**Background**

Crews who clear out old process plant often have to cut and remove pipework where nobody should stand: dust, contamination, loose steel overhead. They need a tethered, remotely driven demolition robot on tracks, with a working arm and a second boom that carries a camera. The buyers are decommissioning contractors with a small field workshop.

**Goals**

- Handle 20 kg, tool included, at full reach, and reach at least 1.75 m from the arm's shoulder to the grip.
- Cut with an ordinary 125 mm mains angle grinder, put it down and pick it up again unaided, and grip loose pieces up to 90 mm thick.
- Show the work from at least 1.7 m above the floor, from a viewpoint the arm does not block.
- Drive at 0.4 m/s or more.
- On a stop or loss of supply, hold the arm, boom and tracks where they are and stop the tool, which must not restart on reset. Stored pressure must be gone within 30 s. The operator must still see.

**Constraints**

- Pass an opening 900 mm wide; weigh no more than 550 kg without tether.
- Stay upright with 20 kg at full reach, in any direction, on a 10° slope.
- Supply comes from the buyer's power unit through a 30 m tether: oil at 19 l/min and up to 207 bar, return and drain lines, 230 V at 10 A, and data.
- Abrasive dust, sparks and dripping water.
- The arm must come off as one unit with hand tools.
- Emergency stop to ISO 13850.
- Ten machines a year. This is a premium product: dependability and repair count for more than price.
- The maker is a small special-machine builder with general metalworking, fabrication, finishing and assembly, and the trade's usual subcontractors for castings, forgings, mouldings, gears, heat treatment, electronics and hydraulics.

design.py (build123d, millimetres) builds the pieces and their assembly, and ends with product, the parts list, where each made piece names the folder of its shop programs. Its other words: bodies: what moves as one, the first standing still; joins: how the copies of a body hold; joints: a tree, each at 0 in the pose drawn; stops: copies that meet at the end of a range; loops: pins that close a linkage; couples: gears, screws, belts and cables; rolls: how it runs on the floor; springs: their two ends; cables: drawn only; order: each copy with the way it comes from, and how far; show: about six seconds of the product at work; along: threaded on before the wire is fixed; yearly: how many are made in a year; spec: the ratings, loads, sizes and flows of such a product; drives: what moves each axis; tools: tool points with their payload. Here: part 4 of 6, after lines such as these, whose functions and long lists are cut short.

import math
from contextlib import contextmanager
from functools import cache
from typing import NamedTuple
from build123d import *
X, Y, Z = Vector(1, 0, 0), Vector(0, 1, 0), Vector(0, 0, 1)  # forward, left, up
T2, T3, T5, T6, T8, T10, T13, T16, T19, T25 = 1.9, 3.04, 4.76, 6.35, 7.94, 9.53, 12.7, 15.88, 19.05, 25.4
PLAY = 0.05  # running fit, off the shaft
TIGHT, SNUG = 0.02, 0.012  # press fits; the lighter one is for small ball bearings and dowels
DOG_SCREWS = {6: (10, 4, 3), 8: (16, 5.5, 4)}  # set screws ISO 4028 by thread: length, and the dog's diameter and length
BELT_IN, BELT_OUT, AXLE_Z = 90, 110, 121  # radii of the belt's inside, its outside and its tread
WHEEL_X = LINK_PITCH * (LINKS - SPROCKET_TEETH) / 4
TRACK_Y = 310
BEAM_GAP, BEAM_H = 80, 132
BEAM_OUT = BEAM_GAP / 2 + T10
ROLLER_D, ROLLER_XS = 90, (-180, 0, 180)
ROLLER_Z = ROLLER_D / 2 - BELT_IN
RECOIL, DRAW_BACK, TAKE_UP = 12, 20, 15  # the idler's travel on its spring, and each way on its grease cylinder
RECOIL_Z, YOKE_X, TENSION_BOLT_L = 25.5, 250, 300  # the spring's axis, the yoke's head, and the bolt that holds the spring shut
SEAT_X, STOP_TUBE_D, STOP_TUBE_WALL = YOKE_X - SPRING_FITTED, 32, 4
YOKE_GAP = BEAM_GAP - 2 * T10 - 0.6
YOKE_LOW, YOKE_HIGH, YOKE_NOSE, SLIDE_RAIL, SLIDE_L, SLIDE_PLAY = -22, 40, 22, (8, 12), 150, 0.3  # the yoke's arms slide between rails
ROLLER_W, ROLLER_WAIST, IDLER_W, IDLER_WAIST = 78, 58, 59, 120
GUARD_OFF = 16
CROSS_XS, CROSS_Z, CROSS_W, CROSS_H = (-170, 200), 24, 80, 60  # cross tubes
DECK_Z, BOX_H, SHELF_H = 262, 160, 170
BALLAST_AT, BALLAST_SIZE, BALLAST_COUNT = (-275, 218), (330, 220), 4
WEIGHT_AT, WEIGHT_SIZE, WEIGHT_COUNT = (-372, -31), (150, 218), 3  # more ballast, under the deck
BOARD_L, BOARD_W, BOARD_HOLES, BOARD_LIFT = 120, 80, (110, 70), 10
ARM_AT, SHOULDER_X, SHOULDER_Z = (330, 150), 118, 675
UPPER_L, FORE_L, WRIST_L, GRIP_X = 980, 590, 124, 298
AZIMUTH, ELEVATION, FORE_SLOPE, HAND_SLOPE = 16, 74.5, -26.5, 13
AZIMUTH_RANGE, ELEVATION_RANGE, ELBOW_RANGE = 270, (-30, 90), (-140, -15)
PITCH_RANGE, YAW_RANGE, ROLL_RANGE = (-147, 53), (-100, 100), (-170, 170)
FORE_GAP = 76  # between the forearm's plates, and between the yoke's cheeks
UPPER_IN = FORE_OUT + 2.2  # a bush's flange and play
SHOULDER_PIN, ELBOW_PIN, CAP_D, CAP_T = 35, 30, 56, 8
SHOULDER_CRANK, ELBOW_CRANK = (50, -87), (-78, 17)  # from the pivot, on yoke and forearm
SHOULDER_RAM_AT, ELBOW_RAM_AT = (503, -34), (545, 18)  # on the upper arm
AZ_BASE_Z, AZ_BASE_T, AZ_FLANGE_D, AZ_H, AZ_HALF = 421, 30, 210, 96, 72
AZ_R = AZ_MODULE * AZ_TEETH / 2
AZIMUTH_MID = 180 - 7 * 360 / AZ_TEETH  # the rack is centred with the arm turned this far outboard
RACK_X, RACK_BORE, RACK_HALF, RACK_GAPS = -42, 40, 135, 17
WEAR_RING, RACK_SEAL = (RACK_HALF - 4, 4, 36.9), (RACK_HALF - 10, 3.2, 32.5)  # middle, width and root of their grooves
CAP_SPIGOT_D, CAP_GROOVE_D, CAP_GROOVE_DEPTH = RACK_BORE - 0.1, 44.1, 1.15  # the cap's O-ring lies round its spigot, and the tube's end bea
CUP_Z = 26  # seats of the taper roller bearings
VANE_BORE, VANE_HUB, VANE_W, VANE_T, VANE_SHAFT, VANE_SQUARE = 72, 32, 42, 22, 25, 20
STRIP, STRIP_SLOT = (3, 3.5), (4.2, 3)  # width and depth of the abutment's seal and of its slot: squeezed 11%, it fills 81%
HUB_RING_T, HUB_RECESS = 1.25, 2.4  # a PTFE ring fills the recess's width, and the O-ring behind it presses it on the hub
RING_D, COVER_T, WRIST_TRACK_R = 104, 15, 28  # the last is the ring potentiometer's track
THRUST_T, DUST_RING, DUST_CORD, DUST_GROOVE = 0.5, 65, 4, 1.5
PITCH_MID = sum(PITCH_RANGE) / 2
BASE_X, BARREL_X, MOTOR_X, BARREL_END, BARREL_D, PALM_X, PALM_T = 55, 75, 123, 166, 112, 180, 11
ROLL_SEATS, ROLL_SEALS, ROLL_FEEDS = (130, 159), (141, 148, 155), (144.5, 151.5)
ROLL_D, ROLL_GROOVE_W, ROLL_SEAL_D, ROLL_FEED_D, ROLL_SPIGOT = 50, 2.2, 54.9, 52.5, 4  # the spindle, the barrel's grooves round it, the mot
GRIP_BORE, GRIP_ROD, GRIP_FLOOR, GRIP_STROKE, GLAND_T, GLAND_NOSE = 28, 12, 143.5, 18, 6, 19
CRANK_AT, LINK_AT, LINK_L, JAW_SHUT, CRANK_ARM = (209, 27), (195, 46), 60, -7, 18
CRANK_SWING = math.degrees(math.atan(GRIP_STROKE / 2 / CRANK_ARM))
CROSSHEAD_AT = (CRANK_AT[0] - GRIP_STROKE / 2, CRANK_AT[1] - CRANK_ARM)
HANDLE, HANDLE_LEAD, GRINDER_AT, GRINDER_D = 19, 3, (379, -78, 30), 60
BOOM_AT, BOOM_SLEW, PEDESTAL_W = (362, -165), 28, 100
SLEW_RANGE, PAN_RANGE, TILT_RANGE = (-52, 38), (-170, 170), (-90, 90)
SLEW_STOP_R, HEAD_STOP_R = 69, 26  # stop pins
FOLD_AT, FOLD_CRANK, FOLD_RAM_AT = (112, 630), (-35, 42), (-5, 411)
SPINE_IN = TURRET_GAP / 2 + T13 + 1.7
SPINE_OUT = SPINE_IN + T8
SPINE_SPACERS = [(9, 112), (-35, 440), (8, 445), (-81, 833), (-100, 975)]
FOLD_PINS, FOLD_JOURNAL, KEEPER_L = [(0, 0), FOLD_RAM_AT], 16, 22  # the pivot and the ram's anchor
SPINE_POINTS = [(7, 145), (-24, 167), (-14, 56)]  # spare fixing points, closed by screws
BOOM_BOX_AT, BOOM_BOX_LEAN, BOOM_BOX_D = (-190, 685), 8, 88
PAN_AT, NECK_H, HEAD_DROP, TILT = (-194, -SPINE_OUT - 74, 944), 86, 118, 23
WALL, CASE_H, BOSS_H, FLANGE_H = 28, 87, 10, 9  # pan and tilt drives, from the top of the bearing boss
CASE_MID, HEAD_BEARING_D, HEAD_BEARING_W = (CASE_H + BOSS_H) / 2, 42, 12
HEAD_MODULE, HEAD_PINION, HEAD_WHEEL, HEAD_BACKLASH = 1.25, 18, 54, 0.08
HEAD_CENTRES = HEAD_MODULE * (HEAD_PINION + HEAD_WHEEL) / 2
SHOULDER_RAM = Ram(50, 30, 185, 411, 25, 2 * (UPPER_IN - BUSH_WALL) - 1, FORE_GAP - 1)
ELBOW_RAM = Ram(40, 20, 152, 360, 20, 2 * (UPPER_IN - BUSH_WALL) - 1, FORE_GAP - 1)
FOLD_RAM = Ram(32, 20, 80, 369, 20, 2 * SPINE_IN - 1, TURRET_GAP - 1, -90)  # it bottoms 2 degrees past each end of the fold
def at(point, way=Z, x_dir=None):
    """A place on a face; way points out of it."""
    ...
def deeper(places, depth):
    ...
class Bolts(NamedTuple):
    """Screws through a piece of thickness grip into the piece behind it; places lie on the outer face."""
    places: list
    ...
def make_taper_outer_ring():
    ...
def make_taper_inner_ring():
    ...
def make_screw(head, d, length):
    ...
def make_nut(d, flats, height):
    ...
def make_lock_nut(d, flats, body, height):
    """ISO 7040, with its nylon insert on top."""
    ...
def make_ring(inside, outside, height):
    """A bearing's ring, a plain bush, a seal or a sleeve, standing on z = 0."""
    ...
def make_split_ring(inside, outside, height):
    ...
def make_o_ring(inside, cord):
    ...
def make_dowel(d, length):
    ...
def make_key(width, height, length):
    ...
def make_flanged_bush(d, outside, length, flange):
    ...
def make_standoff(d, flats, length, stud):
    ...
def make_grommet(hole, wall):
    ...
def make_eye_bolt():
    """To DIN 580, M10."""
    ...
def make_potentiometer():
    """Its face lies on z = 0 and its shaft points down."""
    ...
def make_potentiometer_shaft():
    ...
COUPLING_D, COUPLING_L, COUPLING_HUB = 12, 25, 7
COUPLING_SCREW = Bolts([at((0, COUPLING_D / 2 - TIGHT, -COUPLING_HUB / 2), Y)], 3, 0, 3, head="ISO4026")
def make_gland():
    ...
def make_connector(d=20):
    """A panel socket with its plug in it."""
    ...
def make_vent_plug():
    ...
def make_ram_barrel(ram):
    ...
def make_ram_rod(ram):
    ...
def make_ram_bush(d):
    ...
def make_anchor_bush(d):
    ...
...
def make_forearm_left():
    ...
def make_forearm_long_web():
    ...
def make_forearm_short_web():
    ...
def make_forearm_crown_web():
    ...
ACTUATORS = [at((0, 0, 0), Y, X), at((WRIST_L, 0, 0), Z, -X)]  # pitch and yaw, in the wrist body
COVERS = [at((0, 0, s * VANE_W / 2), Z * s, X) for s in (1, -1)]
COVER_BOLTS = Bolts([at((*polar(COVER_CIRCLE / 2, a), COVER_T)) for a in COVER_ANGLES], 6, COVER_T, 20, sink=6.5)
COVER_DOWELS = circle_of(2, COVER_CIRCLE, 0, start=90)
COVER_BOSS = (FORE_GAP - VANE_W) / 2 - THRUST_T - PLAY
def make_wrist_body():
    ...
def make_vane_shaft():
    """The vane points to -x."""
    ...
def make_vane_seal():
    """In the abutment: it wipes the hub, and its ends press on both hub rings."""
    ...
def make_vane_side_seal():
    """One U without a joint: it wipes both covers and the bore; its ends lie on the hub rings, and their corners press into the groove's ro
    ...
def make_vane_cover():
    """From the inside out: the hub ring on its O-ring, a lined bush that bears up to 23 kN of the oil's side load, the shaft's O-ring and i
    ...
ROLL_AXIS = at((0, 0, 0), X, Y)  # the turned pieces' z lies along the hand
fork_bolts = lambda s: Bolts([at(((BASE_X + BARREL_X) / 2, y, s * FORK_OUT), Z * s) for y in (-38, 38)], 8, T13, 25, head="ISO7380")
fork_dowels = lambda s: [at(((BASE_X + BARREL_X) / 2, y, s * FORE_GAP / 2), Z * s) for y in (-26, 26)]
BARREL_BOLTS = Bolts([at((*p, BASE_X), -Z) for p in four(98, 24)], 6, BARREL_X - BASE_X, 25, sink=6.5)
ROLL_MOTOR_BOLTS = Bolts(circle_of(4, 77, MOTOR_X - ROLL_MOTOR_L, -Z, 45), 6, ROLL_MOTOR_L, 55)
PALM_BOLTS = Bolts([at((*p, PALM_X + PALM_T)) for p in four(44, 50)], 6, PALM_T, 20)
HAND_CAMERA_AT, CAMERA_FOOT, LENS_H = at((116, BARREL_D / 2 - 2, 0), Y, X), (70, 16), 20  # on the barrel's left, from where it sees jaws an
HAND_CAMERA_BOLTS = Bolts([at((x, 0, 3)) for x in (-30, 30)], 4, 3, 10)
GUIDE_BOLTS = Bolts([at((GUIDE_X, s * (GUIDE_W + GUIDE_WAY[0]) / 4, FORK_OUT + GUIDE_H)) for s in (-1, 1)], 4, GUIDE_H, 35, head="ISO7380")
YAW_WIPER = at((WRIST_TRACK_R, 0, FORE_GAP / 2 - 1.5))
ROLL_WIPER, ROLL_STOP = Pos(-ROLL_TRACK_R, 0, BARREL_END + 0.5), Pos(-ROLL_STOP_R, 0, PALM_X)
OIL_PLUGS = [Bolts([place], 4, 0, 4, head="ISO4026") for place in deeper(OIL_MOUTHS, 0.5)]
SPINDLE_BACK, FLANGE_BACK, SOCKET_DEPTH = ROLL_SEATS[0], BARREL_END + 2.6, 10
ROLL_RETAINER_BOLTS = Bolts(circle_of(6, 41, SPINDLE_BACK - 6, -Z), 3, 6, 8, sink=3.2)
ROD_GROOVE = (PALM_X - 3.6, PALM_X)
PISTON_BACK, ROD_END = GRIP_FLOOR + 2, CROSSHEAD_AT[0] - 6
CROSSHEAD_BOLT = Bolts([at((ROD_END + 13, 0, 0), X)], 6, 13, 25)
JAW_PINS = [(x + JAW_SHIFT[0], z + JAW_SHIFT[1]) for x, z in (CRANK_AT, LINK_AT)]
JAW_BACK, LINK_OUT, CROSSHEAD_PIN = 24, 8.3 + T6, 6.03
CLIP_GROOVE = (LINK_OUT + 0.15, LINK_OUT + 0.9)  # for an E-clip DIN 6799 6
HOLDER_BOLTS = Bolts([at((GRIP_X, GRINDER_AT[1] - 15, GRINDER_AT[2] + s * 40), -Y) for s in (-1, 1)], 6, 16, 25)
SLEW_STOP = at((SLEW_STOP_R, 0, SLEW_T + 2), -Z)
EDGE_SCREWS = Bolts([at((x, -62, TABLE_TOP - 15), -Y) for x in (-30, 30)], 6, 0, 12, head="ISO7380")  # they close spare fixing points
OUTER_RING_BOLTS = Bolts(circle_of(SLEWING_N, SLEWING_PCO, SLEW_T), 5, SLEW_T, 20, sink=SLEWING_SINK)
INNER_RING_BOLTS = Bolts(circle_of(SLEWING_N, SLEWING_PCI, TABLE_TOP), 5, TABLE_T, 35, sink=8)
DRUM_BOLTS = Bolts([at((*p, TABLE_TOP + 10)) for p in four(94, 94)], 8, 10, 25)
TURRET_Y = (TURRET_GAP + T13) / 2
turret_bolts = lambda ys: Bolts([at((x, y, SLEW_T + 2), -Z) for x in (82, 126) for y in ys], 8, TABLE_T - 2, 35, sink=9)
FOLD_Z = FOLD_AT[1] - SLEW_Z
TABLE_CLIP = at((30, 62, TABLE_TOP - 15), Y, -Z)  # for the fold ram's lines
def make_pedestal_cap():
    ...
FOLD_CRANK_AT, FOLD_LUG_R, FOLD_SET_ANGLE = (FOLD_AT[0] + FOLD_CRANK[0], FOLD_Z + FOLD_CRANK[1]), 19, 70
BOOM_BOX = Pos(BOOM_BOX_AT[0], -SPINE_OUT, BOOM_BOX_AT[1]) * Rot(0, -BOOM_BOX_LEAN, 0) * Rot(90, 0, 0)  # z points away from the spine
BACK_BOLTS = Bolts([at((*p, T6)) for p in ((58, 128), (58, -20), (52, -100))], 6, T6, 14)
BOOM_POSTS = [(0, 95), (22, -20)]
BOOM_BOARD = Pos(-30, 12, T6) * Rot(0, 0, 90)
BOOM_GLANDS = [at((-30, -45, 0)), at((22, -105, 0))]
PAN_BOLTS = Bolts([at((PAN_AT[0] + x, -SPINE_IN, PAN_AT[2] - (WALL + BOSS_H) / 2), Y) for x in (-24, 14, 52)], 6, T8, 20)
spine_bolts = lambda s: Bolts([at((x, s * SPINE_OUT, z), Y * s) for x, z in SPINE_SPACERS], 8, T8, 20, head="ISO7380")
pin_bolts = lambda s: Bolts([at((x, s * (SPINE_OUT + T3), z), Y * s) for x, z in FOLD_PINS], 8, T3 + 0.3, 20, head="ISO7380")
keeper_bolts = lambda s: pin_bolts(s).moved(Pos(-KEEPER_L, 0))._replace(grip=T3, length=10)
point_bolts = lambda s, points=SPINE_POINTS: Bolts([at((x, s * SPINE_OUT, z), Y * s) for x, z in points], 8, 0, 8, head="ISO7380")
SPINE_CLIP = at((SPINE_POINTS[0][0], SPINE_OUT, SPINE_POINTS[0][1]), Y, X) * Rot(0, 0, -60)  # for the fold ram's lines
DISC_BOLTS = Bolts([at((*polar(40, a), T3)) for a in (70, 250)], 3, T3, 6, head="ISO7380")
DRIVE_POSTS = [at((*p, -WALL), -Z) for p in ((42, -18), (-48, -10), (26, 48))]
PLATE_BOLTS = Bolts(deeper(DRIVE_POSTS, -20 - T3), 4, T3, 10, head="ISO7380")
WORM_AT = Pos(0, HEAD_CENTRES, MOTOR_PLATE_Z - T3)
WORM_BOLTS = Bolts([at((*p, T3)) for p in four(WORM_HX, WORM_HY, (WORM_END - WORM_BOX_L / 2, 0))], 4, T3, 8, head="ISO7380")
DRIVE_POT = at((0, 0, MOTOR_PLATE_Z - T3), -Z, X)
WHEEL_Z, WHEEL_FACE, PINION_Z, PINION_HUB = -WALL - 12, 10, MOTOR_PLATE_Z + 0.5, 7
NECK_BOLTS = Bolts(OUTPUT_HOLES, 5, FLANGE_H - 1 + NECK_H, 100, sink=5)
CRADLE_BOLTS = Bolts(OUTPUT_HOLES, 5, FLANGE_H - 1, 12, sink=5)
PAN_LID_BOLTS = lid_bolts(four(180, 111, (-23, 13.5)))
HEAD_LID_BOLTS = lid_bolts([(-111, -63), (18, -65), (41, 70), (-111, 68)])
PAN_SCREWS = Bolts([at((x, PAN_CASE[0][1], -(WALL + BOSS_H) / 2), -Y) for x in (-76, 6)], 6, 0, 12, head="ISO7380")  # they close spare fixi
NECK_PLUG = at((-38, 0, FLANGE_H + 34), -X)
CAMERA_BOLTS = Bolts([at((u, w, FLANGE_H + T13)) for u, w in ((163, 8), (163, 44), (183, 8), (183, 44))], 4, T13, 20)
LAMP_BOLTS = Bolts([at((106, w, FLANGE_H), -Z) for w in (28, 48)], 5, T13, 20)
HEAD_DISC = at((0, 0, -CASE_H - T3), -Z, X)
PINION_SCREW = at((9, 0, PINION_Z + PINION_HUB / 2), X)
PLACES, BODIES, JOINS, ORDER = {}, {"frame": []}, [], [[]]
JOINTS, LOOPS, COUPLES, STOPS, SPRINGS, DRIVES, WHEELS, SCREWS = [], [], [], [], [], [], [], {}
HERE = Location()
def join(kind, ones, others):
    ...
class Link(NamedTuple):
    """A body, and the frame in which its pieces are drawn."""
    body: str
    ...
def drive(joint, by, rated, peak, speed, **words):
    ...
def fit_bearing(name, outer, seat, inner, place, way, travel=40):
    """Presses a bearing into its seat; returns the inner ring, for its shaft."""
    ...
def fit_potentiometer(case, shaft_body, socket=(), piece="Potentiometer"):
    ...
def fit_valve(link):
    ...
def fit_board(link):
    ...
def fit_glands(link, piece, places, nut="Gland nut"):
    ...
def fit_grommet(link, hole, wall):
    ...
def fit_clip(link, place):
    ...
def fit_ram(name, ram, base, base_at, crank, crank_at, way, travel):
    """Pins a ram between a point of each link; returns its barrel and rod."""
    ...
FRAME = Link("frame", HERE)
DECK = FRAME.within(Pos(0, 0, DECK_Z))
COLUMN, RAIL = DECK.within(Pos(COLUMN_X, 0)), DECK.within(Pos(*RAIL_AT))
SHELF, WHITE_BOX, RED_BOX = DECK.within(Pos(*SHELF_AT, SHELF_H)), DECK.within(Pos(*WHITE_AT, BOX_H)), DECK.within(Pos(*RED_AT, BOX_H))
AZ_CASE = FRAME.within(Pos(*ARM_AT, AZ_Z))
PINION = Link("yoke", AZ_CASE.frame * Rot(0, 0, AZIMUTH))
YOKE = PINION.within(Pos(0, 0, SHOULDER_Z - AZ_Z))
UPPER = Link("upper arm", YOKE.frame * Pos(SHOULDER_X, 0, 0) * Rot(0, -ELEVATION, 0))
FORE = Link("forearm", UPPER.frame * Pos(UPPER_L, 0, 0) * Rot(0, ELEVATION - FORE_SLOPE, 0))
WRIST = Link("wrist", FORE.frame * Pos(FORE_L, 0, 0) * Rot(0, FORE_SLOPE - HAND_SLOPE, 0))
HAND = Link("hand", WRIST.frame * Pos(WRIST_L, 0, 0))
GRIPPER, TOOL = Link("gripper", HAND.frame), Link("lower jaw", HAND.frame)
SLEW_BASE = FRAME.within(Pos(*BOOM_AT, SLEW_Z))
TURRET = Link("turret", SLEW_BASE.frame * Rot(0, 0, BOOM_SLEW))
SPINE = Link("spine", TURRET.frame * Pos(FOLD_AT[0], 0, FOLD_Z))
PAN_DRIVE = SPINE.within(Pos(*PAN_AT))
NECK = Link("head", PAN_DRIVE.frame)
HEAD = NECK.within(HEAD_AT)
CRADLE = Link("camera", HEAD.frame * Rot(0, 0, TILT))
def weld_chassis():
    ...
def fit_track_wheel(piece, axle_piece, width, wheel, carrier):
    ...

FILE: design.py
def fit_track(side, s):
    unit, out = FRAME.within(Pos(0, s * TRACK_Y, AXLE_Z)), Y * s
    across = lambda distance, x=0, z=0: Pos(x, s * distance, z)
    on_bolt = lambda x, way: at((x, 0, RECOIL_Z), way)
    rail_w, rail_h = SLIDE_RAIL
    rails = lambda k: unit.put("Slide rail", *[across(k * (BEAM_GAP - rail_w) / 2, z=z + up * (SLIDE_PLAY + rail_h / 2)) for z, up in ((YOKE_LOW, -1), (YOKE_HIGH, 1))], way=out * -k)
    with unit.group("track unit", out, 250):
        inner = unit.put("Inner beam plate", across(-BEAM_OUT + T10 / 2), way=None)
        join("weld", rails(-1), inner)  # along their outer edges, with a gauge between them
        between = unit.put("Beam top", way=out)
        between += unit.put("Spring bulkhead", at((BULKHEAD_X - T13 / 2, 0, 0), Z, X * s), way=out)
        with unit.group("outer plate", out):
            outer = unit.put("Outer beam plate", across(BEAM_OUT - T10 / 2), way=None)
            join("weld", rails(1), outer)
        join("weld", between, inner + outer)
        join("weld", unit.put("Rub rail", across(BEAM_OUT + 10, z=6), way=out), outer)
        unit.screw(Bolts([at((x, s * BEAM_OUT, z), out) for x, z in BEAM_POINTS], 8, 0, 8, head="ISO7380"))

        # Grease pumped in moves plunger, bolt, spring and idler out as one; with the valve slackened they push back, to fit the belt.
        tensioner = unit.within(grease_place(BULKHEAD_X, s))
        with tensioner.group("grease cylinder", travel=580):
            tensioner.put("Grease cylinder", way=None)
            tensioner.put("Grease", travel=80)  # packed in first, so that no air stays behind the plunger
            tensioner.put("Plunger seal", at((0, 0, CUP_GROOVE[1]), -Z), travel=20)
            tensioner.put("Grease plunger", Pos(0, 0, GREASE_FLOOR + DRAW_BACK), travel=60)
        tensioner.screw(GREASE_BOLTS)
        tensioner.within(GREASE_PORT).put("Grease valve", travel=40)

        yoke = Link(f"{side} idler yoke", unit.frame)
        idler_axle = yoke.within(at((WHEEL_X, 0, 0), Y))
        idler = Link(f"{side} idler", idler_axle.frame)
        with unit.group("idler yoke", X, 480):
            head = yoke.put("Idler yoke head", way=None)
            join("weld", [yoke.put("Idler yoke arm", Pos(0, k * (YOKE_GAP + T10) / 2, 0), way=Y * k)[0] for k in (-1, 1)], head)
            bolt = unit.put("Tension bolt", on_bolt(YOKE_X + T19, X), way=X, travel=TENSION_BOLT_L + 10)
            spring = unit.put("Recoil spring", on_bolt(SEAT_X, X), way=-X, travel=TENSION_BOLT_L)
            with unit.group("spring seat", -X, TENSION_BOLT_L):
                stop = unit.put("Recoil stop", on_bolt(SEAT_X, X), way=None)
                join("weld", unit.put("Spring seat", on_bolt(SEAT_X, -X), way=-X), stop)
            unit.put("Nut M16", on_bolt(SEAT_X - T8, -X), way=-X, travel=110)  # run on while a press holds the spring shut; it sets the preload
            with unit.group("idler", X):
                rim = fit_track_wheel("Idler", "Idler axle", IDLER_W, idler, idler_axle)
            for bolts in axle_bolts(YOKE_GAP):
                idler_axle.screw(bolts)
        unit.joint(f"{side} recoil", yoke, (WHEEL_X, 0, 0), X, "slide", range=[-RECOIL, 0])
        STOPS.extend([{"joint": f"{side} recoil", "at": 0, "between": bolt + head}, {"joint": f"{side} recoil", "at": -RECOIL, "between": stop + head}])
        SPRINGS.append({"copy": spring[0], "from": ["frame", unit.point(SEAT_X, 0, RECOIL_Z)], "to": [yoke.body, unit.point(YOKE_X, 0, RECOIL_Z)]})
        yoke.joint(f"{side} idler", idler, (WHEEL_X, 0, 0), Y)

        for k, x in enumerate(ROLLER_XS, 1):
            carrier = unit.within(at((x, 0, ROLLER_Z), Y))
            roller = Link(f"{side} roller {k}", carrier.frame)
            with unit.group("roller", -Z, 90):
                fit_track_wheel("Bottom roller", "Roller axle", ROLLER_W, roller, carrier)
            for bolts in axle_bolts(BEAM_GAP):
                carrier.screw(bolts)
            carrier.joint(roller.body, roller)

        mount = unit.within(at((-WHEEL_X, 0, 0), out, -X))
        sprocket = Link(f"{side} sprocket", mount.frame)
        shaft = sprocket.copies("Track motor shaft", [HERE])
        motor = mount.put("Track motor", way=-Z, travel=80, mates=shaft)
        mount.screw(MOTOR_BOLTS)
        mount.put("Nut M12", *[Pos(0, place.position.Y, -BEAM_GAP / 2) for place in MOTOR_BOLTS.places], travel=20)
        with mount.group("sprocket", travel=60):
            sprocket.put("Sprocket hub", way=None)
            teeth = sprocket.put("Sprocket")
            sprocket.put("Sprocket disc")
            sprocket.screw(SPROCKET_BOLTS)
        sprocket.screw(SHAFT_BOLT)
        unit.joint(f"{side} track", sprocket, (-WHEEL_X, 0, 0), Y)
        drive(f"{side} track", motor + shaft, 300, 450, 280, brake=True)

        belt = unit.put("Track belt", way=None, in_place="wound")  # endless: levered on from the side on the bench, with the idler drawn back
        unit.put("Guard spacer", *[at((x, s * BEAM_OUT, z), out) for x, z in GUARD_HOLES], way=out)
        unit.put("Idler guard", across(BEAM_OUT + GUARD_OFF + T5 / 2), way=out)
        unit.screw(Bolts([at((x, s * (BEAM_OUT + GUARD_OFF + T5), z), out) for x, z in GUARD_HOLES], 8, GUARD_OFF + T5, 30, head="ISO7380"))
    unit.screw(Bolts([at((x + dx, -s * (BEAM_OUT + T13), z), -out) for x in CROSS_XS for dx, z in FLANGE_HOLES], 10, T13, 22))
    COUPLES.append({"follows": f"{side} idler", "drive": f"{side} track", "between": rim + teeth, "belt": belt[0]})
    WHEELS.append([f"{side} track", *teeth])  # the sprocket rolls on its belt, which travels with it and lies on the floor


def fit_deck():
    DECK.put("Eye bolt", EYE_AT, travel=20)
    DECK.put("Thread plug", SPARE_EYE_AT, travel=20)
    fit_grommet(DECK.within(Pos(*DECK_WAY)), DECK_WAY_D, "Deck-1")
    fit_grommet(DECK.within(Pos(*ARM_AT) * PEDESTAL_WAY), 20, "Arm pedestal-1")
    for place in SHELF_WAYS:
        fit_grommet(SHELF.within(place), SHELF_WAY_D, "Valve shelf-1")
    for piece, place, bolts in SHELF_UNITS:
        SHELF.put(piece, place)
        SHELF.screw(bolts.moved(place))
    SHELF.put("Dump valve", INLET_AT * Pos(0, 0, INLET_H), travel=80)
    SHELF.within(FILTER_AT * FILTER_PORTS[1]).put("Check valve", travel=15)
    SHELF.within(INLET_AT * SENSOR_AT).put("Oil sensor", travel=20)
    SHELF.within(MANIFOLD_AT).put("Reducing valve", *TRACK_FACES)
    SHELF.within(MANIFOLD_AT).put("Track valve", *TRACK_VALVES)
    SHELF.within(MANIFOLD_AT).screw(TRACK_VALVE_BOLTS.moved(*TRACK_VALVES))
    SHELF.put("Stop button", STOP_AT, travel=50)
    SHELF.put("Stop button nut", STOP_AT * Pos(0, 0, -T3 - 6), way=-Z, travel=45)
    for k in range(BALLAST_COUNT):
        DECK.put("Ballast plate", Pos(*BALLAST_AT, k * T25))
    for k in range(WEIGHT_COUNT):
        DECK.put("Keel weight", Pos(*WEIGHT_AT, -T10 - (k + 1) * T25), way=-X, travel=180)
    DECK.screw(WEIGHT_BOLTS.moved(WEIGHT_PLACE))
    DECK.screw(BALLAST_BOLTS.moved(Pos(*BALLAST_AT)))
    DECK.put("Buffer battery", BUFFER_AT)
    DECK.screw(BUFFER_BOLTS.moved(BUFFER_AT))
    for colour, box, posts, glands in (("White", WHITE_BOX, WHITE_POSTS, WHITE_GLANDS + WHITE_INLETS), ("Red", RED_BOX, RED_POSTS, RED_GLANDS)):
        with box.group("tub", -Y, 300):
            floor = box.put(f"{colour} box", TUB, way=None)
            join("weld", box.put("Box post", *[Pos(*p, -BOX_H) for p in posts], travel=170), floor)  # stud welded
            fit_glands(box, "Cable gland", glands)
    DECK.screw(EARTH_SCREW)
    for name in ENCLOSED:
        DECK.put(name, unit_place(name), travel=160)
        DECK.screw(unit_bolts(name).moved(unit_place(name)))
    DECK.put("Fuse block", FUSE_AT, travel=160)
    DECK.screw(FUSE_BOLTS.moved(FUSE_AT))
    for place in DECK_BOARDS:
        fit_board(DECK.within(place))
    for colour, box, vent, bolts in (("White", WHITE_BOX, WHITE_VENT, WHITE_BOLTS), ("Red", RED_BOX, RED_VENT, RED_BOLTS)):
        with box.group("lid"):
            lid = box.put(f"{colour} lid", way=None)
            join("glue", box.put(f"{colour} lid gasket", Pos(0, 0, -T2 - GASKET_T), way=-Z), lid)
            fit_glands(box, "Vent plug", [vent])
            if box is WHITE_BOX:
                fit_glands(box, "Connector", SMALL_SOCKETS)
                fit_glands(box, "Arm connector", ARM_SOCKETS, "Arm connector nut")
        box.screw(bolts)
    RAIL.put("Hose clamp", *[at(place.position, -X, Z) for place in CLAMP_BOLTS.places], way=-X, travel=40)
    RAIL.screw(CLAMP_BOLTS)
    COLUMN.put("Accumulator foot", way=None, path=[[0, -10, 0], [0, 0, 260], [400, 0, 0]])
    COLUMN.screw(FOOT_BOLTS)
    COLUMN.within(GAUGE_AT).put("Pressure gauge", travel=15)
    COLUMN.put("Accumulator", ACCUMULATOR_PLACE, travel=480)
    COLUMN.within(SAFETY_AT).put("Safety block", travel=60)
    COLUMN.screw(SAFETY_BOLTS.moved(SAFETY_AT))
    join("glue", DECK.put("Reflector", way=-Y), ["Stay-1"])
    fit_valve(COLUMN.within(COLUMN_VALVE))


def fit_pin(link, piece, centre, edge, angle, pin, y=(FORE_GAP + T16) / 2, d=8, travel=150):
    copy = link.put(piece, at((centre[0], 0, centre[1]), Y, Plane(set_screw_place(centre, edge, angle, 0)).z_dir), way=Y, travel=travel)
    length, _, dog_l = DOG_SCREWS[d]
    link.screw(dog_screws(centre, angle, pin, y, d), deep=edge - pin / 2 - length + dog_l)
    return copy


def fit_azimuth():
    rack = Link("rack", AZ_CASE.frame * at((RACK_X, AZ_R * math.radians(AZIMUTH_MID - AZIMUTH), 0), Y, X))
    upper_seat, lower_seat = Pos(0, 0, CUP_Z), at((0, 0, -CUP_Z), -Z)
    with AZ_CASE.group("azimuth drive"):
        housing = AZ_CASE.put("Azimuth housing", way=None)
        join("press", AZ_CASE.put("Rack guide", at((RACK_X, 0, 0), Y, X), way=Y), housing)
        piston = rack.put("Rack piston", travel=240)
        for end in (rack, rack.within(Rot(180, 0, 0))):
            end.put("Rack seal", Pos(0, 0, RACK_SEAL[0]), travel=20)
            for piece, (z, width, _) in (("Rack glide ring", RACK_SEAL), ("Rack wear ring", WEAR_RING)):
                end.put(piece, Pos(0, 0, z - width / 2 + PLAY), travel=20)
        pinion = PINION.put("Azimuth pinion")
        for seat in (upper_seat, lower_seat):
            join("press", fit_bearing("Taper bearing", AZ_CASE.within(seat), housing, PINION, HERE, Z, 120), pinion)
        PINION.put("Preload shim", Pos(0, 0, SHAFT_BOTTOM - 1), way=-Z)  # chosen for 0.03 of preload with the retainer screwed down solid
        PINION.put("Shaft retainer", RETAINERS[1], way=-Z)
        PINION.screw(RETAINER_BOLTS.moved(RETAINERS[1]))
        caps, tubes = [], []
        for end in (AZ_CASE.within(place) for place in RACK_ENDS):
            tubes += end.put("Rack cylinder", travel=190)
            with end.group("rack cap"):
                caps += end.put("Rack cap", way=None)
                end.put("Rack cap seal", Pos(0, 0, CAP_GROOVE_DEPTH / 2), way=-Z, travel=15)
            end.screw(TIE_BOLTS)
        join("press", AZ_CASE.put("Dowel 10x24", *[Pos(*p, -AZ_H / 2 - 12) for p in AZ_DOWELS], way=-Z, travel=30), housing)
        AZ_CASE.put("Azimuth base", way=-Z)
        AZ_CASE.screw(AZ_BASE_BOLTS)
        fit_potentiometer(AZ_CASE.within(AZ_POT), "yoke", ["Shaft retainer-1"])
        PINION.put("Seal sleeve")
        with AZ_CASE.group("azimuth cover"):
            cover = AZ_CASE.put("Azimuth cover", way=None)
            join("press", AZ_CASE.put("Shaft seal", Pos(0, 0, AZ_H / 2 + AZ_COVER_T - 8), travel=20), cover)
        AZ_CASE.screw(AZ_COVER_BOLTS)
        fit_valve(AZ_CASE.within(AZ_VALVE))
        join("press", AZ_CASE.put("Dowel 10x24", *[Pos(0, 0, AZ_BOTTOM) * place * Pos(0, 0, -14) for place in ARM_DOWELS], way=-Z, travel=30), ["Azimuth base-1"])
    AZ_CASE.screw(ARM_BOLTS.moved(Pos(0, 0, AZ_BOTTOM)))
    for angle in (0, 180):
        PINION.within(Rot(0, 0, angle)).put("Key 14x9x56", Pos(19.5, 0, FOOT_KEY_Z), way=X, travel=20)
    with YOKE.group("yoke"):
        foot = YOKE.put("Yoke foot", way=None)
        for s in (-1, 1):
            join("press", YOKE.put("Dowel 10x24", *[at((x, s * (FORE_GAP / 2 - 12.5), z), Y * s) for x, z in CHEEK_DOWELS], way=Y * s, travel=30), foot)
            YOKE.put("Yoke cheek", Pos(0, s * (FORE_GAP + T16) / 2, 0), way=Y * s)
            YOKE.screw(cheek_bolts(s))
    PINION.put("Shaft retainer", RETAINERS[0])
    PINION.screw(RETAINER_BOLTS.moved(RETAINERS[0]))
    swing = [round(AZIMUTH_MID - AZIMUTH + s * AZIMUTH_RANGE / 2, 2) for s in (-1, 1)]
    travel = [round(-AZ_R * math.radians(angle), 2) for angle in swing[::-1]]
    AZ_CASE.joint("azimuth", YOKE, range=swing)
    AZ_CASE.joint("rack", rack, (RACK_X, 0, 0), Y, "slide", range=travel)
    COUPLES.append({"follows": "rack", "drive": "azimuth", "ratio": -AZ_R * math.radians(1), "between": piston + pinion})
    STOPS.extend({"joint": "rack", "at": end, "between": piston + [cap]} for end, cap in zip(travel, caps))
    drive("azimuth", tubes[:1] + piston, 800, 880, 60)


def fit_gripper():
    barrel, spindle, piston = HAND.within(ROLL_AXIS), GRIPPER.within(ROLL_AXIS), Link("grip piston", HAND.frame * ROLL_AXIS)
    housing = barrel.put("Roll barrel", way=None)
    for z in ROLL_SEALS:
        barrel.put("Roll seal", Pos(0, 0, z), travel=30)
        barrel.put("Roll glide ring", Pos(0, 0, z - ROLL_GROOVE_W / 2 + PLAY), travel=30)
    front_ring = fit_bearing("Roll bearing", barrel, housing, GRIPPER, Pos(0, 0, ROLL_SEATS[1]), Z)
    fit_bearing("Roll bearing", barrel, housing, GRIPPER, Pos(0, 0, ROLL_SEATS[0]), -Z, 80)
    join("glue", barrel.put("Ring potentiometer", Pos(0, 0, BARREL_END)), housing)
    with spindle.group("spindle", travel=60):
        cylinder = spindle.put("Roll spindle", way=None)
        spindle.put("Roll dust ring", Pos(0, 0, (BARREL_END + FLANGE_BACK) / 2), way=-Z, travel=50)
        stop = spindle.put("Dowel 6x20", *deeper([ROLL_STOP], 20), travel=25)
        join("press", stop, cylinder)
        for plug, deep in zip(OIL_PLUGS, (12, 0)):
            spindle.screw(plug, deep)
        with piston.group("grip piston", travel=50):
            rod = piston.put("Grip piston", way=None)
            piston.put("Grip piston seal", Pos(0, 0, PISTON_BACK + 5), way=-Z, travel=20)
        with spindle.group("gland", travel=40):
            gland = spindle.put("Grip gland", way=None)
            spindle.put("Gland seal", Pos(0, 0, PALM_X - GLAND_T + 2.3), way=-Z, travel=20)
            spindle.put("Rod seal", Pos(0, 0, ROD_GROOVE[0] + 1.3), travel=20)
            spindle.put("Rod back-up ring", Pos(0, 0, ROD_GROOVE[1] - 1), travel=20)
    join("press", front_ring, cylinder)
    spindle.put("Wiper", ROLL_WIPER, travel=20)
    spindle.put("Roll retainer", way=-Z, travel=70)
    spindle.screw(ROLL_RETAINER_BOLTS)
    with barrel.group("roll motor", -Z, 80):
        shaft = spindle.copies("Roll motor shaft", [HERE])
        motor = barrel.put("Roll motor", way=None, mates=shaft)
        barrel.put("Roll motor seal", Pos(0, 0, MOTOR_X + ROLL_SPIGOT / 2), travel=20)
    barrel.screw(ROLL_MOTOR_BOLTS)
    barrel.put("Hand base", way=-Z)
    barrel.screw(BARREL_BOLTS)
    HAND.joint("wrist roll", GRIPPER, (BARREL_END, 0, 0), X, range=list(ROLL_RANGE))
    STOPS.extend({"joint": "wrist roll", "at": end, "between": stop + housing} for end in ROLL_RANGE)
    drive("wrist roll", motor + shaft, 135, 150, 240)

    with GRIPPER.group("palm", X, 40):
        palm = GRIPPER.put("Palm", way=None)
        join("press", GRIPPER.put("Jaw bush", *[at((x, -8, s * z), Y) for x, z in (CRANK_AT, LINK_AT) for s in (-1, 1)], way=Y, travel=30), palm)
    spindle.screw(PALM_BOLTS)
    crosshead = Link(piston.body, HAND.frame)
    with crosshead.group("crosshead", X, 50):
        head = crosshead.put("Crosshead", way=None)
        join("press", crosshead.put("Crosshead pin", *[at((CROSSHEAD_AT[0], 0, s * CROSSHEAD_AT[1]), Y) for s in (-1, 1)], way=Y, travel=40), head)
    crosshead.screw(CROSSHEAD_BOLT)
    GRIPPER.joint("grip", piston, (GRIP_FLOOR + 5, 0, 0), X, "slide", range=[0, GRIP_STROKE])
    STOPS.append({"joint": "grip", "at": GRIP_STROKE, "between": rod + gland})
    drive("grip", cylinder + rod, 9000, 10400, 9)

    fingers = [(Link(GRIPPER.body, frame), Link(f"{side} jaw", frame),
                [(piece, Link(f"{side} {piece[4:]}", frame * Pos(x, 0, z) * Rot(0, -JAW_SHUT, 0))) for piece, (x, z) in (("Jaw crank", CRANK_AT), ("Jaw link", LINK_AT))])
               for side, frame in (("upper", HAND.frame), ("lower", HAND.frame * Rot(180, 0, 0)))]
    for piece, link in (row for _, _, links in fingers for row in links):
        with link.group("link", -Y, 50):
            link.put(piece, Pos(0, T6 / 2 - LINK_OUT, 0), way=None)
            link.put("Jaw pin", at((0, 0, 0), Y), way=-Y, travel=40)
    for palm_side, jaw, links in fingers:
        if jaw.body == TOOL.body:
            TOOL.put("Tool holder", way=-Z, travel=60)  # nothing but the shut jaws holds it
        with jaw.group("jaw", Z, 60):
            finger = jaw.put("Jaw", way=None)
            join("press", jaw.put("Jaw bush", *[at((x, -8, z), Y) for x, z in JAW_PINS], way=Y, travel=30), finger)
        for _, link in links:
            link.put("Jaw pin", at((LINK_L, 0, 0), Y), way=-Y, travel=35)
        for piece, link in links:
            link.put(piece, Pos(0, LINK_OUT - T6 / 2, 0), way=Y, travel=40)
            for x in (0, LINK_L):
                link.put("E-clip", at((x, CLIP_GROOVE[0], 0), Y, X), way=-X, travel=10)
        crank, link = (link for _, link in links)
        for moving, (x, z) in ((crank, CRANK_AT), (link, LINK_AT)):
            palm_side.joint(moving.body, moving, (x, 0, z), -Y, range=[0, round(2 * CRANK_SWING, 1)])
        crank.joint(jaw.body, jaw, (LINK_L, 0, 0), Y, range=[0, round(2 * CRANK_SWING, 1)])
        LOOPS.append({"between": [link.body, jaw.body], "at": link.point(LINK_L, 0, 0), "axis": link.way(Y)})
        LOOPS.append({"type": "slot", "between": [crank.body, piston.body], "at": palm_side.point(CROSSHEAD_AT[0], 0, CROSSHEAD_AT[1]), "axis": link.way(Y),
                      "along": palm_side.way(Vector(CROSSHEAD_AT[0] - CRANK_AT[0], 0, -CRANK_ARM).normalized())})


def fit_wrist():
    body = WRIST.put("Wrist body", way=None)
    for name, place, fork, angle in (("wrist pitch", ACTUATORS[0], FORE, -PITCH_MID), ("wrist yaw", ACTUATORS[1], HAND, 0)):
        actuator = WRIST.within(place)
        rotor = Link(fork.body, actuator.frame * Rot(0, 0, angle))
        with rotor.group("vane", travel=100):
            vane = rotor.put("Vane shaft", way=None)
            rotor.put("Vane side seal", way=-X, travel=30)
        actuator.put("Vane seal", Pos(VANE_HUB / 2 + STRIP_SLOT[1], 0), travel=100)
        for face in (actuator.within(cover) for cover in COVERS[::-1]):
            join("press", face.put("Dowel 6x20", *deeper(COVER_DOWELS, 9), travel=20), body)
            with face.group("vane cover", travel=40):
                cover = face.put("Vane cover", way=None)
                face.put("Vane back-up ring", Pos(0, 0, COVER_T - 0.8), way=-Z, travel=30)
                face.put("Vane shaft seal", Pos(0, 0, 13.3), way=-Z, travel=30)
                join("press", face.put("Vane bush", way=-Z, travel=30), cover)
                face.put("Vane hub seal", Pos(0, 0, (HUB_RING_T - PLAY + HUB_RECESS) / 2), way=-Z, travel=10)
                face.put("Vane hub ring", Pos(0, 0, -PLAY), way=-Z, travel=10)
                face.put("Vane cover seal", Pos(0, 0, 0.575), way=-Z, travel=10)
            face.screw(COVER_BOLTS)
            face.put("Vane thrust washer", Pos(0, 0, COVER_BOSS), travel=30)
        join("glue", face.put("Wrist potentiometer", Pos(0, 0, COVER_T), travel=30), cover)
        face.put("Wrist dust ring", Pos(0, 0, (COVER_T - DUST_GROOVE + (FORE_GAP - VANE_W) / 2) / 2), travel=30)
        drive(name, body + vane, 400 if fork is FORE else 300, 420, 90)
    with HAND.group("hand", X, 60):
        fit_gripper()
    for s, turn in ((1, HERE), (-1, Rot(180, 0, 0))):
        join("press", HAND.put("Dowel 8x20", *deeper(fork_dowels(s), 10), way=Z * s, travel=20), ["Hand base-1"])
        HAND.put("Yaw fork plate", turn, way=Z * s, travel=30)
        HAND.screw(fork_bolts(s))
    HAND.put("Wiper", YAW_WIPER, travel=20)
    HAND.put("Hose guide", travel=30)
    HAND.screw(GUIDE_BOLTS)
    HAND.within(HAND_CAMERA_AT).put("Hand camera", travel=30)
    HAND.screw(HAND_CAMERA_BOLTS.moved(HAND_CAMERA_AT))
    FORE.joint("wrist pitch", WRIST, (FORE_L, 0, 0), -Y, range=list(PITCH_RANGE))
    WRIST.joint("wrist yaw", HAND, (WRIST_L, 0, 0), range=list(YAW_RANGE))


def fit_webs(link, webs, copies, dowelled, half, s):
    for w, place in zip(dowelled, deeper(side_dowels(dowelled, half, s), 9.5)):
        join("press", link.put("Dowel 6x20", place, way=Y * s, travel=30), [copies[webs.index(w)]])
    link.screw(web_bolts(0, half, s)._replace(places=[p for w in webs for p in web_bolts(w.length, half, s).moved(w.place()).places]))


def fit_arm():
    def bushes(s, side):
        for piece, (x, z) in zip(("Shoulder bush", "Elbow bush", "Shoulder anchor bush", "Elbow anchor bush"), UPPER_CAPS):
            join("press", UPPER.put(piece, at((x, s * UPPER_IN, z), -Y * s), way=-Y * s, travel=30), side)

    with UPPER.group("upper arm", X, 250):
        bushes(1, UPPER.put("Upper arm left", way=None))
        for place in UPPER_VALVES:
            fit_valve(UPPER.within(place))
        webs = UPPER.put("Upper arm web", *[w.place() for w in UPPER_WEBS], way=-Y)
        fit_webs(UPPER, UPPER_WEBS, webs, UPPER_DOWELLED, UPPER_IN, 1)
        UPPER.put("Upper arm spacer", *[at((x, 0, z), Y) for x, z in UPPER_SPACERS], way=-Y)
        UPPER.screw(spacer_bolts(1))
        drive("shoulder", fit_ram("shoulder", SHOULDER_RAM, UPPER, SHOULDER_RAM_AT, YOKE, LUG_AT, -Y, 150), 2200, 4000, 50)  # rated from -30 to 85 degrees
        drive("elbow", fit_ram("elbow", ELBOW_RAM, UPPER, ELBOW_RAM_AT, FORE, ELBOW_CRANK, -Y, 150), 1100, 1500, 50)  # rated from -115 to -30 degrees; 780 N m at full stretch
        with UPPER.group("right side", -Y):
            bushes(-1, UPPER.put("Upper arm right", way=None))
        fit_webs(UPPER, UPPER_WEBS, webs, UPPER_DOWELLED, UPPER_IN, -1)
        UPPER.screw(spacer_bolts(-1))
        for piece, (x, z) in (("Shoulder ram pin", SHOULDER_RAM_AT), ("Elbow ram pin", ELBOW_RAM_AT)):
            UPPER.put(piece, at((x, 0, z), Y, X), way=-Y, travel=160)
    shoulder_pin = fit_pin(YOKE, "Shoulder pin", *YOKE_SET_SCREWS[0])
    fit_pin(YOKE, "Shoulder crank pin", *YOKE_SET_SCREWS[1], travel=120)
    with UPPER.group("forearm", X, 200):
        FORE.put("Forearm left", way=None)
        for place in FORE_VALVES:
            fit_valve(FORE.within(place))
        FORE.put("Forearm spacer", *[at((x, 0, z), Y) for x, z in FORE_SPACERS], way=-Y)
        FORE.screw(fore_spacer_bolts(1))
        webs = [FORE.put(w.piece, w.place(), way=-Y)[0] for w in FORE_WEBS]
        fit_webs(FORE, FORE_WEBS, webs, FORE_DOWELLED, FORE_GAP / 2, 1)
        with FORE.group("wrist", -Y):
            fit_wrist()
        FORE.put("Forearm right", way=-Y)
        fit_webs(FORE, FORE_WEBS, webs, FORE_DOWELLED, FORE_GAP / 2, -1)
        FORE.screw(fore_spacer_bolts(-1))
        FORE.put("Forearm cover", way=-Y, travel=20)
        FORE.screw(PANEL_BOLTS)
        FORE.put("Wiper", PITCH_WIPER, way=Y, travel=20)
    elbow_pin = fit_pin(FORE, "Elbow pin", *FORE_SET_SCREWS[0])
    fit_pin(FORE, "Elbow crank pin", *FORE_SET_SCREWS[1], travel=120)
    for s in (-1, 1):
        UPPER.put("Pivot cap", *cap_places(s), way=Y * s, travel=20)
        UPPER.screw(CAP_BOLTS.moved(*cap_places(s)))
    for place, body, pin in zip(cap_places(1), (YOKE.body, FORE.body), (shoulder_pin, elbow_pin)):
        coupling = Link(body, UPPER.frame * place * Pos(0, 0, (CAP_T + COUPLING_HUB) / 2))  # it takes up the joint's end float and play
        join("glue", coupling.put("Sensor coupling", travel=30), pin)
        fit_potentiometer(UPPER.within(place * Pos(0, 0, CAP_T)), body)
        coupling.screw(COUPLING_SCREW, deep=(CAP_D - COUPLING_D) / 2)
    YOKE.joint("shoulder", UPPER, (SHOULDER_X, 0, 0), -Y, range=[angle - ELEVATION for angle in ELEVATION_RANGE])
    UPPER.joint("elbow", FORE, (UPPER_L, 0, 0), -Y, range=[angle + ELEVATION - FORE_SLOPE for angle in ELBOW_RANGE])

def fit_tool():
    with TOOL.group("grinder", -Y, 100):
        spindle = at(GRINDER_AT, Y, X)
        guard, wheel = TOOL.copies("Grinder guard", [spindle]), TOOL.copies("Cutting disc", [spindle * Pos(0, 0, 48)])
        grinder = TOOL.put("Grinder", Pos(*GRINDER_AT), way=None, mates=guard + wheel)
    join("clamp", grinder, ["Tool holder-1"] + TOOL.put("Tool clamp", way=-Y))
    TOOL.screw(HOLDER_BOLTS)


def fit_head_drive(name, piece, case, output, angle, carried, span, speed, sensor):
    """A worm gearmotor and a spur pair turn the output shaft, which carried() has put together with its load."""
    housing = case.put(piece, way=None)
    rings = fit_bearing("Head bearing", case, housing, output, Pos(0, 0, -HEAD_BEARING_W), Z) + fit_bearing("Head bearing", case, housing, output, Pos(0, 0, -WALL), -Z, 80)
    with output.group("output", travel=60):
        shaft = carried()
        stop = output.put("Dowel 3x12", Pos(HEAD_STOP_R, 0, FLANGE_H - 12), way=-Z, travel=15)
        join("press", stop, shaft)
    join("press", rings, shaft)
    output.put("Key 5x5x10", Pos(7, 0, WHEEL_Z + 1), way=X, travel=8)
    wheel = output.put("Head wheel", way=-Z, travel=70)
    output.put("Circlip 20", Pos(0, 0, WHEEL_Z - 1.2), way=-Z, travel=60)
    case.put("Drive standoff", *DRIVE_POSTS, way=-Z, travel=70)
    rotor = Link(f"{name} pinion", case.frame * Pos(0, HEAD_CENTRES) * Rot(0, 0, -90 - angle * HEAD_WHEEL / HEAD_PINION))
    with case.group("motor plate", -Z, 70):
        case.put("Motor plate", way=None)
        motor_shaft = rotor.copies("Worm shaft", [Pos(0, 0, WORM_AT.position.Z)])
        motor = case.copies("Worm motor", [WORM_AT])
        case.put("Worm gearbox", WORM_AT, way=-Z, travel=30, mates=motor + case.copies("Worm tags", [WORM_AT]) + motor_shaft)
        case.screw(WORM_BOLTS.moved(WORM_AT))
        pinion = rotor.put("Head pinion", travel=30)
        rotor.screw(Bolts([PINION_SCREW], 4, 0, 6, head="ISO4026"))
        fit_potentiometer(case.within(DRIVE_POT), output.body, shaft, sensor)
    case.screw(PLATE_BOLTS)
    swing = [end - angle for end in span]
    case.joint(name, output, range=swing)
    STOPS.extend({"joint": name, "at": end, "between": stop + housing} for end in swing)
    case.joint(rotor.body, rotor, (0, HEAD_CENTRES, 0))
    COUPLES.append({"follows": rotor.body, "drive": name, "ratio": -HEAD_WHEEL / HEAD_PINION, "between": pinion + wheel})
    drive(name, motor + motor_shaft, 10, 15, speed)
    return housing


def fit_camera():
    CRADLE.put("Camera cradle", way=None)
    shaft = CRADLE.put("Output shaft", way=-Z)
    CRADLE.screw(CRADLE_BOLTS)
    CRADLE.put("Spot lamp")
    CRADLE.screw(LAMP_BOLTS)
    CRADLE.put("Zoom camera", way=-Z)
    CRADLE.screw(CAMERA_BOLTS)
    return shaft


def fit_head():
    fit_head_drive("camera tilt", "Head case", HEAD, CRADLE, TILT, fit_camera, TILT_RANGE, 20, "Potentiometer")
    HEAD.put("Head lid", way=-Z)
    HEAD.screw(HEAD_LID_BOLTS)
    HEAD.put("Round cover", HEAD_DISC, way=-Z)
    HEAD.screw(DISC_BOLTS.moved(HEAD_DISC))
    NECK.put("Neck", way=-Z)
    NECK.within(NECK_PLUG).put("Neck connector", travel=15)
    shaft = NECK.put("Output shaft", way=-Z)
    NECK.screw(NECK_BOLTS)
    return shaft


def screw_spine(s):
    SPINE.put("Pin keeper", *[at((x, s * SPINE_OUT, z), Y * s, X) for x, z in FOLD_PINS], way=Y * s, travel=20)
    for bolts in (spine_bolts, pin_bolts, keeper_bolts):
        SPINE.screw(bolts(s))
    SPINE.screw(point_bolts(s, SPINE_POINTS[1:] if s > 0 else SPINE_POINTS))


def fit_boom():
    inner = TURRET.copies("Slewing inner ring", [HERE])
    SLEW_BASE.put("Slewing outer ring", mates=inner)
    SLEW_BASE.screw(OUTER_RING_BOLTS)
    with TURRET.group("turret"):
        table = TURRET.put("Turntable", way=None)
        stop = TURRET.put("Dowel 10x40", *deeper([SLEW_STOP], 18), way=-Z, travel=30)
        join("press", stop, table)
        TURRET.screw(EDGE_SCREWS)
        fit_clip(TURRET, TABLE_CLIP)
        for s, cheek in zip((-1, 1), TURRET.put("Turret cheek", Pos(0, -TURRET_Y, 0), Pos(0, TURRET_Y, 0))):
            join("press", TURRET.put("Fold bush", at((FOLD_AT[0], s * (TURRET_Y + T13 / 2), FOLD_Z), Y * s), way=Y * s, travel=20), [cheek])
        TURRET.screw(turret_bolts((-TURRET_Y, TURRET_Y)))
    TURRET.screw(INNER_RING_BOLTS)
    shaft, motor = SLEW_BASE.copies("Slew shaft", [HERE]), TURRET.copies("Slew motor", [HERE])
    gearbox = TURRET.put("Slew gearbox", travel=200, mates=shaft + motor)
    TURRET.screw(DRUM_BOLTS)
    swing = [angle - BOOM_SLEW for angle in SLEW_RANGE]
    SLEW_BASE.joint("boom slew", TURRET, range=swing)
    STOPS.extend({"joint": "boom slew", "at": end, "between": stop + ["Pedestal cap-1"]} for end in swing)
    drive("boom slew", gearbox + shaft, 150, 220, 20, brake=True)

    drive("boom fold", fit_ram("fold", FOLD_RAM, SPINE, FOLD_RAM_AT, TURRET, FOLD_CRANK_AT, -X, 150), 350, 550, 15)
    fit_pin(TURRET, "Fold crank pin", FOLD_CRANK_AT, FOLD_LUG_R, FOLD_SET_ANGLE, FOLD_RAM.pin, TURRET_Y, 6, 70)
    with SPINE.group("spine", -Y, 100):
        SPINE.put("Spine plate", Pos(0, -SPINE_IN - T8 / 2, 0), way=None)
        SPINE.put("Spine spacer", *[at((x, 0, z), Y) for x, z in SPINE_SPACERS], way=Y)
        SPINE.put("Fold pin", *[at((x, 0, z), Y) for x, z in FOLD_PINS], way=Y)
        screw_spine(-1)
        with SPINE.group("pan drive", -Y):
            fit_head_drive("camera pan", "Pan case", PAN_DRIVE, NECK, 0, fit_head, PAN_RANGE, 30, "Pan sensor")
            PAN_DRIVE.put("Pan lid", way=-Z)
            PAN_DRIVE.screw(PAN_LID_BOLTS)
            PAN_DRIVE.screw(PAN_SCREWS)
        SPINE.screw(PAN_BOLTS)
        back, lid = SPINE.within(BOOM_BOX), SPINE.within(BOOM_BOX * Pos(0, 0, T6 + BOOM_BOX_D))
        with back.group("box back"):
            plate = back.put("Boom box back", way=None)
            join("weld", back.put("Boom box post", *[Pos(*p, T6) for p in BOOM_POSTS]), plate)
        back.screw(BACK_BOLTS)
        join("glue", back.put("Boom box gasket", Pos(0, 0, T6)), plate)
        fit_board(back.within(BOOM_BOARD))
        with lid.group("boom box"):
            lid.put("Boom box", way=None)
            fit_glands(lid, "Connector", BOOM_GLANDS)
        lid.put("Round cover", Pos(*BOOM_POSTS[0]))
        for post, rise in zip(BOOM_POSTS, (T3, 0)):
            lid.screw(Bolts([Pos(*post, rise)], 6, T2 + rise, 12, head="ISO7380"))
    SPINE.put("Spine plate", Pos(0, SPINE_IN + T8 / 2, 0), way=Y, travel=40)
    screw_spine(1)
    fit_clip(SPINE, SPINE_CLIP)
    TURRET.joint("boom fold", SPINE, (FOLD_AT[0], 0, FOLD_Z), Y, range=[0, 90])


weld_chassis()
fit_track("right", -1)
fit_track("left", 1)
fit_deck()
fit_azimuth()
fit_arm()
fit_tool()
fit_boom()


def placed(piece, shape=None):
    shape = shape or make_screw(*SCREWS[piece])
    return [place * shape for place in PLACES[piece]]


if __name__ == "__main__":
    assembly = Compound(children=[
        *placed("Keel plate", make_keel_plate()),  # Keel plate
        *placed("Cross tube", make_cross_tube()),  # Cross tube
        *placed("Bumper", make_bumper()),  # Bumper
        *placed("Deck rib", make_deck_rib()),  # Deck rib
        *placed("Cross flange", make_cross_flange()),  # Cross flange
        *placed("Deck", make_deck()),  # Deck
        *placed("Column", make_column()),  # Column
        *placed("Column cap", make_column_cap()),  # Column cap
        *placed("Accumulator band", make_accumulator_band()),  # Accumulator band
        *placed("Stay", make_stay()),  # Stay
        *placed("Boom pedestal", make_boom_pedestal()),  # Boom pedestal
        *placed("Arm pedestal", make_arm_pedestal()),  # Arm pedestal
        *placed("Gusset", make_gusset()),  # Gusset
        *placed("Pedestal cap", make_pedestal_cap()),  # Pedestal cap
        *placed("Arm flange", make_arm_flange()),  # Arm flange
        *placed("Box post", make_box_post()),  # Box post
        *placed("Hose rail", make_hose_rail()),  # Hose rail
        *placed("Valve shelf", make_valve_shelf()),  # Valve shelf
        *placed("Inner beam plate", make_inner_beam_plate()),  # Inner beam plate
        *placed("Beam top", make_beam_top()),  # Beam top
        *placed("Spring bulkhead", make_spring_bulkhead()),  # Spring bulkhead
        *placed("Outer beam plate", make_outer_beam_plate()),  # Outer beam plate
        *placed("Rub rail", make_rub_rail()),  # Rub rail
        *placed("Idler yoke head", make_idler_yoke_head()),  # Idler yoke head
        *placed("Idler yoke arm", make_idler_yoke_arm()),  # Idler yoke arm
        *placed("Idler", make_idler()),  # Idler
        *placed("Wheel bearing inner ring", make_ring(20, 28.6, 14)),  # Wheel bearing inner ring
        *placed("Wheel bearing outer ring", make_ring(28.7, 47, 14)),  # Wheel bearing outer ring
        *placed("Idler axle", make_idler_axle()),  # Idler axle
        *placed("Recoil spring", make_recoil_spring()),  # Recoil spring
        *placed("Nut M16", make_lock_nut(16, 24, 14.8, 19.6)),  # Nut M16
        *placed("Spring seat", make_spring_seat()),  # Spring seat
        *placed("Recoil stop", make_recoil_stop()),  # Recoil stop
        *placed("Tension bolt", make_screw("ISO4017", 16, TENSION_BOLT_L)),  # Tension bolt
        *placed("Slide rail", make_slide_rail()),  # Slide rail
        *placed("Grease cylinder", make_grease_cylinder()),  # Grease cylinder
        *placed("Grease plunger", make_grease_plunger()),  # Grease plunger
        *placed("Plunger seal", make_plunger_seal()),  # Plunger seal
        *placed("Grease valve", make_grease_valve()),  # Grease valve
        *placed("Grease", make_grease()),  # Grease
        *placed("Bottom roller", make_bottom_roller()),  # Bottom roller
        *placed("Roller axle", make_roller_axle()),  # Roller axle
        *placed("Track motor shaft", make_track_motor_shaft()),  # Track motor shaft
        *placed("Track motor", make_track_motor()),  # Track motor
        *placed("Nut M12", make_lock_nut(12, 18, 10.8, 14.4)),  # Nut M12
        *placed("Sprocket hub", make_sprocket_hub()),  # Sprocket hub
        *placed("Sprocket", make_sprocket()),  # Sprocket
        *placed("Sprocket disc", make_sprocket_disc()),  # Sprocket disc
        *placed("Guard spacer", make_guard_spacer()),  # Guard spacer
        *placed("Idler guard", make_idler_guard()),  # Idler guard
        *placed("Track belt", make_track_belt()),  # Track belt
        *placed("Eye bolt", make_eye_bolt()),  # Eye bolt
        *placed("Grommet 70", make_grommet(DECK_WAY_D, T10)),  # Grommet 70
        *placed("Grommet 20", make_grommet(20, 5)),  # Grommet 20
        *placed("Grommet 60", make_grommet(SHELF_WAY_D, T3)),  # Grommet 60
        *placed("Ballast plate", make_ballast_plate()),  # Ballast plate
        *placed("Keel weight", make_keel_weight()),  # Keel weight
        *placed("Buffer battery", make_buffer_battery()),  # Buffer battery
        *placed("Inlet block", make_inlet_block()),  # Inlet block
        *placed("Pressure filter", make_pressure_filter()),  # Pressure filter
        *placed("Drive manifold", make_drive_manifold()),  # Drive manifold
        *placed("Dump valve", make_dump_valve()),  # Dump valve
        *placed("Check valve", make_check_valve()),  # Check valve
        *placed("Safety block", make_safety_block()),  # Safety block
        *placed("Oil sensor", make_oil_sensor()),  # Oil sensor
        *placed("Track valve", make_track_valve()),  # Track valve
        *placed("Reducing valve", make_reducing_valve()),  # Reducing valve
        *placed("Stop button", make_stop_button()),  # Stop button
        *placed("Stop button nut", make_nut(22, 27, 6)),  # Stop button nut
        *placed("Power supply", make_enclosed("Power supply")),  # Power supply
        *placed("Safety relay", make_enclosed("Safety relay")),  # Safety relay
        *placed("Mains breaker", make_enclosed("Mains breaker")),  # Mains breaker
        *placed("Fuse block", make_fuse_block()),  # Fuse block
        *placed("Grinder contactor", make_enclosed("Grinder contactor")),  # Grinder contactor
        *placed("Video encoder", make_enclosed("Video encoder")),  # Video encoder
        *placed("Board standoff", make_standoff(3, 5.5, BOARD_LIFT, 6)),  # Board standoff
        *placed("Driver board", make_driver_board()),  # Driver board
        *placed("White box", make_white_box()),  # White box
        *placed("Cable gland", make_gland()),  # Cable gland
        *placed("Gland nut", make_nut(20, 24, 5)),  # Gland nut
        *placed("Connector", make_connector()),  # Connector
        *placed("Red box", make_red_box()),  # Red box
        *placed("White lid", make_white_lid()),  # White lid
        *placed("Red lid", make_red_lid()),  # Red lid
        *placed("White lid gasket", make_gasket(WHITE_TRAY, 1)),  # White lid gasket
        *placed("Red lid gasket", make_gasket(RED_TRAY, 1)),  # Red lid gasket
        *placed("Vent plug", make_vent_plug()),  # Vent plug
        *placed("Arm connector", make_connector(25)),  # Arm connector
        *placed("Arm connector nut", make_nut(25, 30, 5)),  # Arm connector nut
        *placed("Tilt sensor", make_enclosed("Tilt sensor")),  # Tilt sensor
        *placed("Thread plug", make_thread_plug()),  # Thread plug
        *placed("Hose clamp", make_hose_clamp()),  # Hose clamp
        *placed("Accumulator foot", make_accumulator_foot()),  # Accumulator foot
        *placed("Pressure gauge", make_pressure_gauge()),  # Pressure gauge
        *placed("Accumulator", make_accumulator()),  # Accumulator
        *placed("Reflector", make_reflector()),  # Reflector
        *placed("Lock valve block", make_lock_valve_block()),  # Lock valve block
        *placed("Pilot piston", make_pilot_piston()),  # Pilot piston
        *placed("Lock valve", make_lock_valve()),  # Lock valve
        *placed("Lock valve seal", make_o_ring(6.2, 1)),  # Lock valve seal
        *placed("Servo valve", make_servo_valve()),  # Servo valve
        *placed("Bleed screw", make_bleed_screw()),  # Bleed screw
        *placed("Azimuth housing", make_azimuth_housing()),  # Azimuth housing
        *placed("Rack piston", make_rack_piston()),  # Rack piston
        *placed("Rack guide", make_rack_guide()),  # Rack guide
        *placed("Rack seal", make_o_ring(RACK_SEAL[2], 2.65)),  # Rack seal
        *placed("Rack glide ring", make_ring(RACK_BORE - 3, RACK_BORE, RACK_SEAL[1] - 2 * PLAY)),  # Rack glide ring
        *placed("Rack wear ring", make_split_ring(WEAR_RING[2], RACK_BORE - PLAY, WEAR_RING[1] - 2 * PLAY)),  # Rack wear ring
        *placed("Azimuth pinion", make_azimuth_pinion()),  # Azimuth pinion
        *placed("Taper bearing inner ring", make_taper_inner_ring()),  # Taper bearing inner ring
        *placed("Taper bearing outer ring", make_taper_outer_ring()),  # Taper bearing outer ring
        *placed("Shaft retainer", make_shaft_retainer()),  # Shaft retainer
        *placed("Rack cylinder", make_rack_cylinder()),  # Rack cylinder
        *placed("Rack cap", make_rack_cap()),  # Rack cap
        *placed("Rack cap seal", make_o_ring(41, 1.5)),  # Rack cap seal
        *placed("Dowel 10x24", make_dowel(10, 24)),  # Dowel 10x24
        *placed("Azimuth base", make_azimuth_base()),  # Azimuth base
        *placed("Potentiometer shaft", make_potentiometer_shaft()),  # Potentiometer shaft
        *placed("Potentiometer", make_potentiometer()),  # Potentiometer
        *placed("Seal sleeve", make_seal_sleeve()),  # Seal sleeve
        *placed("Azimuth cover", make_azimuth_cover()),  # Azimuth cover
        *placed("Shaft seal", make_ring(60, 80.3, 8)),  # Shaft seal
        *placed("Key 14x9x56", make_key(14, 9, FOOT_KEY_L)),  # Key 14x9x56
        *placed("Preload shim", make_ring(40, 49.9, 1)),  # Preload shim
        *placed("Yoke foot", make_yoke_foot()),  # Yoke foot
        *placed("Yoke cheek", make_yoke_cheek()),  # Yoke cheek
        *placed("Upper arm left", make_upper_arm_left()),  # Upper arm left
        *placed("Shoulder bush", make_flanged_bush(SHOULDER_PIN, 39, 16, 47)),  # Shoulder bush
        *placed("Elbow bush", make_flanged_bush(ELBOW_PIN, 34, 16, 42)),  # Elbow bush
        *placed("Shoulder anchor bush", make_anchor_bush(SHOULDER_RAM.pin)),  # Shoulder anchor bush
        *placed("Elbow anchor bush", make_anchor_bush(ELBOW_RAM.pin)),  # Elbow anchor bush
        *placed("Ram bush 25", make_ram_bush(SHOULDER_RAM.pin)),  # Ram bush 25
        *placed("Ram bush 20", make_ram_bush(ELBOW_RAM.pin)),  # Ram bush 20
        *placed("Upper arm web", make_upper_arm_web()),  # Upper arm web
        *placed("Upper arm spacer", make_upper_arm_spacer()),  # Upper arm spacer
        *placed("Shoulder ram rod", make_ram_rod(SHOULDER_RAM)),  # Shoulder ram rod
        *placed("Shoulder ram barrel", make_ram_barrel(SHOULDER_RAM)),  # Shoulder ram barrel
        *placed("Elbow ram rod", make_ram_rod(ELBOW_RAM)),  # Elbow ram rod
        *placed("Elbow ram barrel", make_ram_barrel(ELBOW_RAM)),  # Elbow ram barrel
        *placed("Upper arm right", make_upper_arm_right()),  # Upper arm right
        *placed("Shoulder ram pin", make_shoulder_ram_pin()),  # Shoulder ram pin
        *placed("Elbow ram pin", make_elbow_ram_pin()),  # Elbow ram pin
        *placed("Shoulder pin", make_shoulder_pin()),  # Shoulder pin
        *placed("Shoulder crank pin", make_shoulder_crank_pin()),  # Shoulder crank pin
        *placed("Forearm left", make_forearm_left()),  # Forearm left
        *placed("Forearm long web", make_forearm_long_web()),  # Forearm long web
        *placed("Forearm crown web", make_forearm_crown_web()),  # Forearm crown web
        *placed("Forearm short web", make_forearm_short_web()),  # Forearm short web
        *placed("Wrist body", make_wrist_body()),  # Wrist body
        *placed("Vane shaft", make_vane_shaft()),  # Vane shaft
        *placed("Vane seal", make_vane_seal()),  # Vane seal
        *placed("Vane side seal", make_vane_side_seal()),  # Vane side seal
        *placed("Dowel 6x20", make_dowel(6, 20)),  # Dowel 6x20
        *placed("Vane cover", make_vane_cover()),  # Vane cover
        *placed("Vane shaft seal", make_o_ring(24.5, 1.5)),  # Vane shaft seal
        *placed("Vane back-up ring", make_ring(VANE_SHAFT, 27.3, 0.8)),  # Vane back-up ring
        *placed("Vane bush", make_ring(25.02, 28 + 2 * TIGHT, 12)),  # Vane bush
        *placed("Vane thrust washer", make_ring(25.2, 44, THRUST_T)),  # Vane thrust washer
        *placed("Vane hub seal", make_o_ring(28, 1.5)),  # Vane hub seal
        *placed("Vane hub ring", make_ring(28, VANE_HUB + 2 * TIGHT, HUB_RING_T)),  # Vane hub ring
        *placed("Vane cover seal", make_o_ring(74.5, 1.5)),  # Vane cover seal
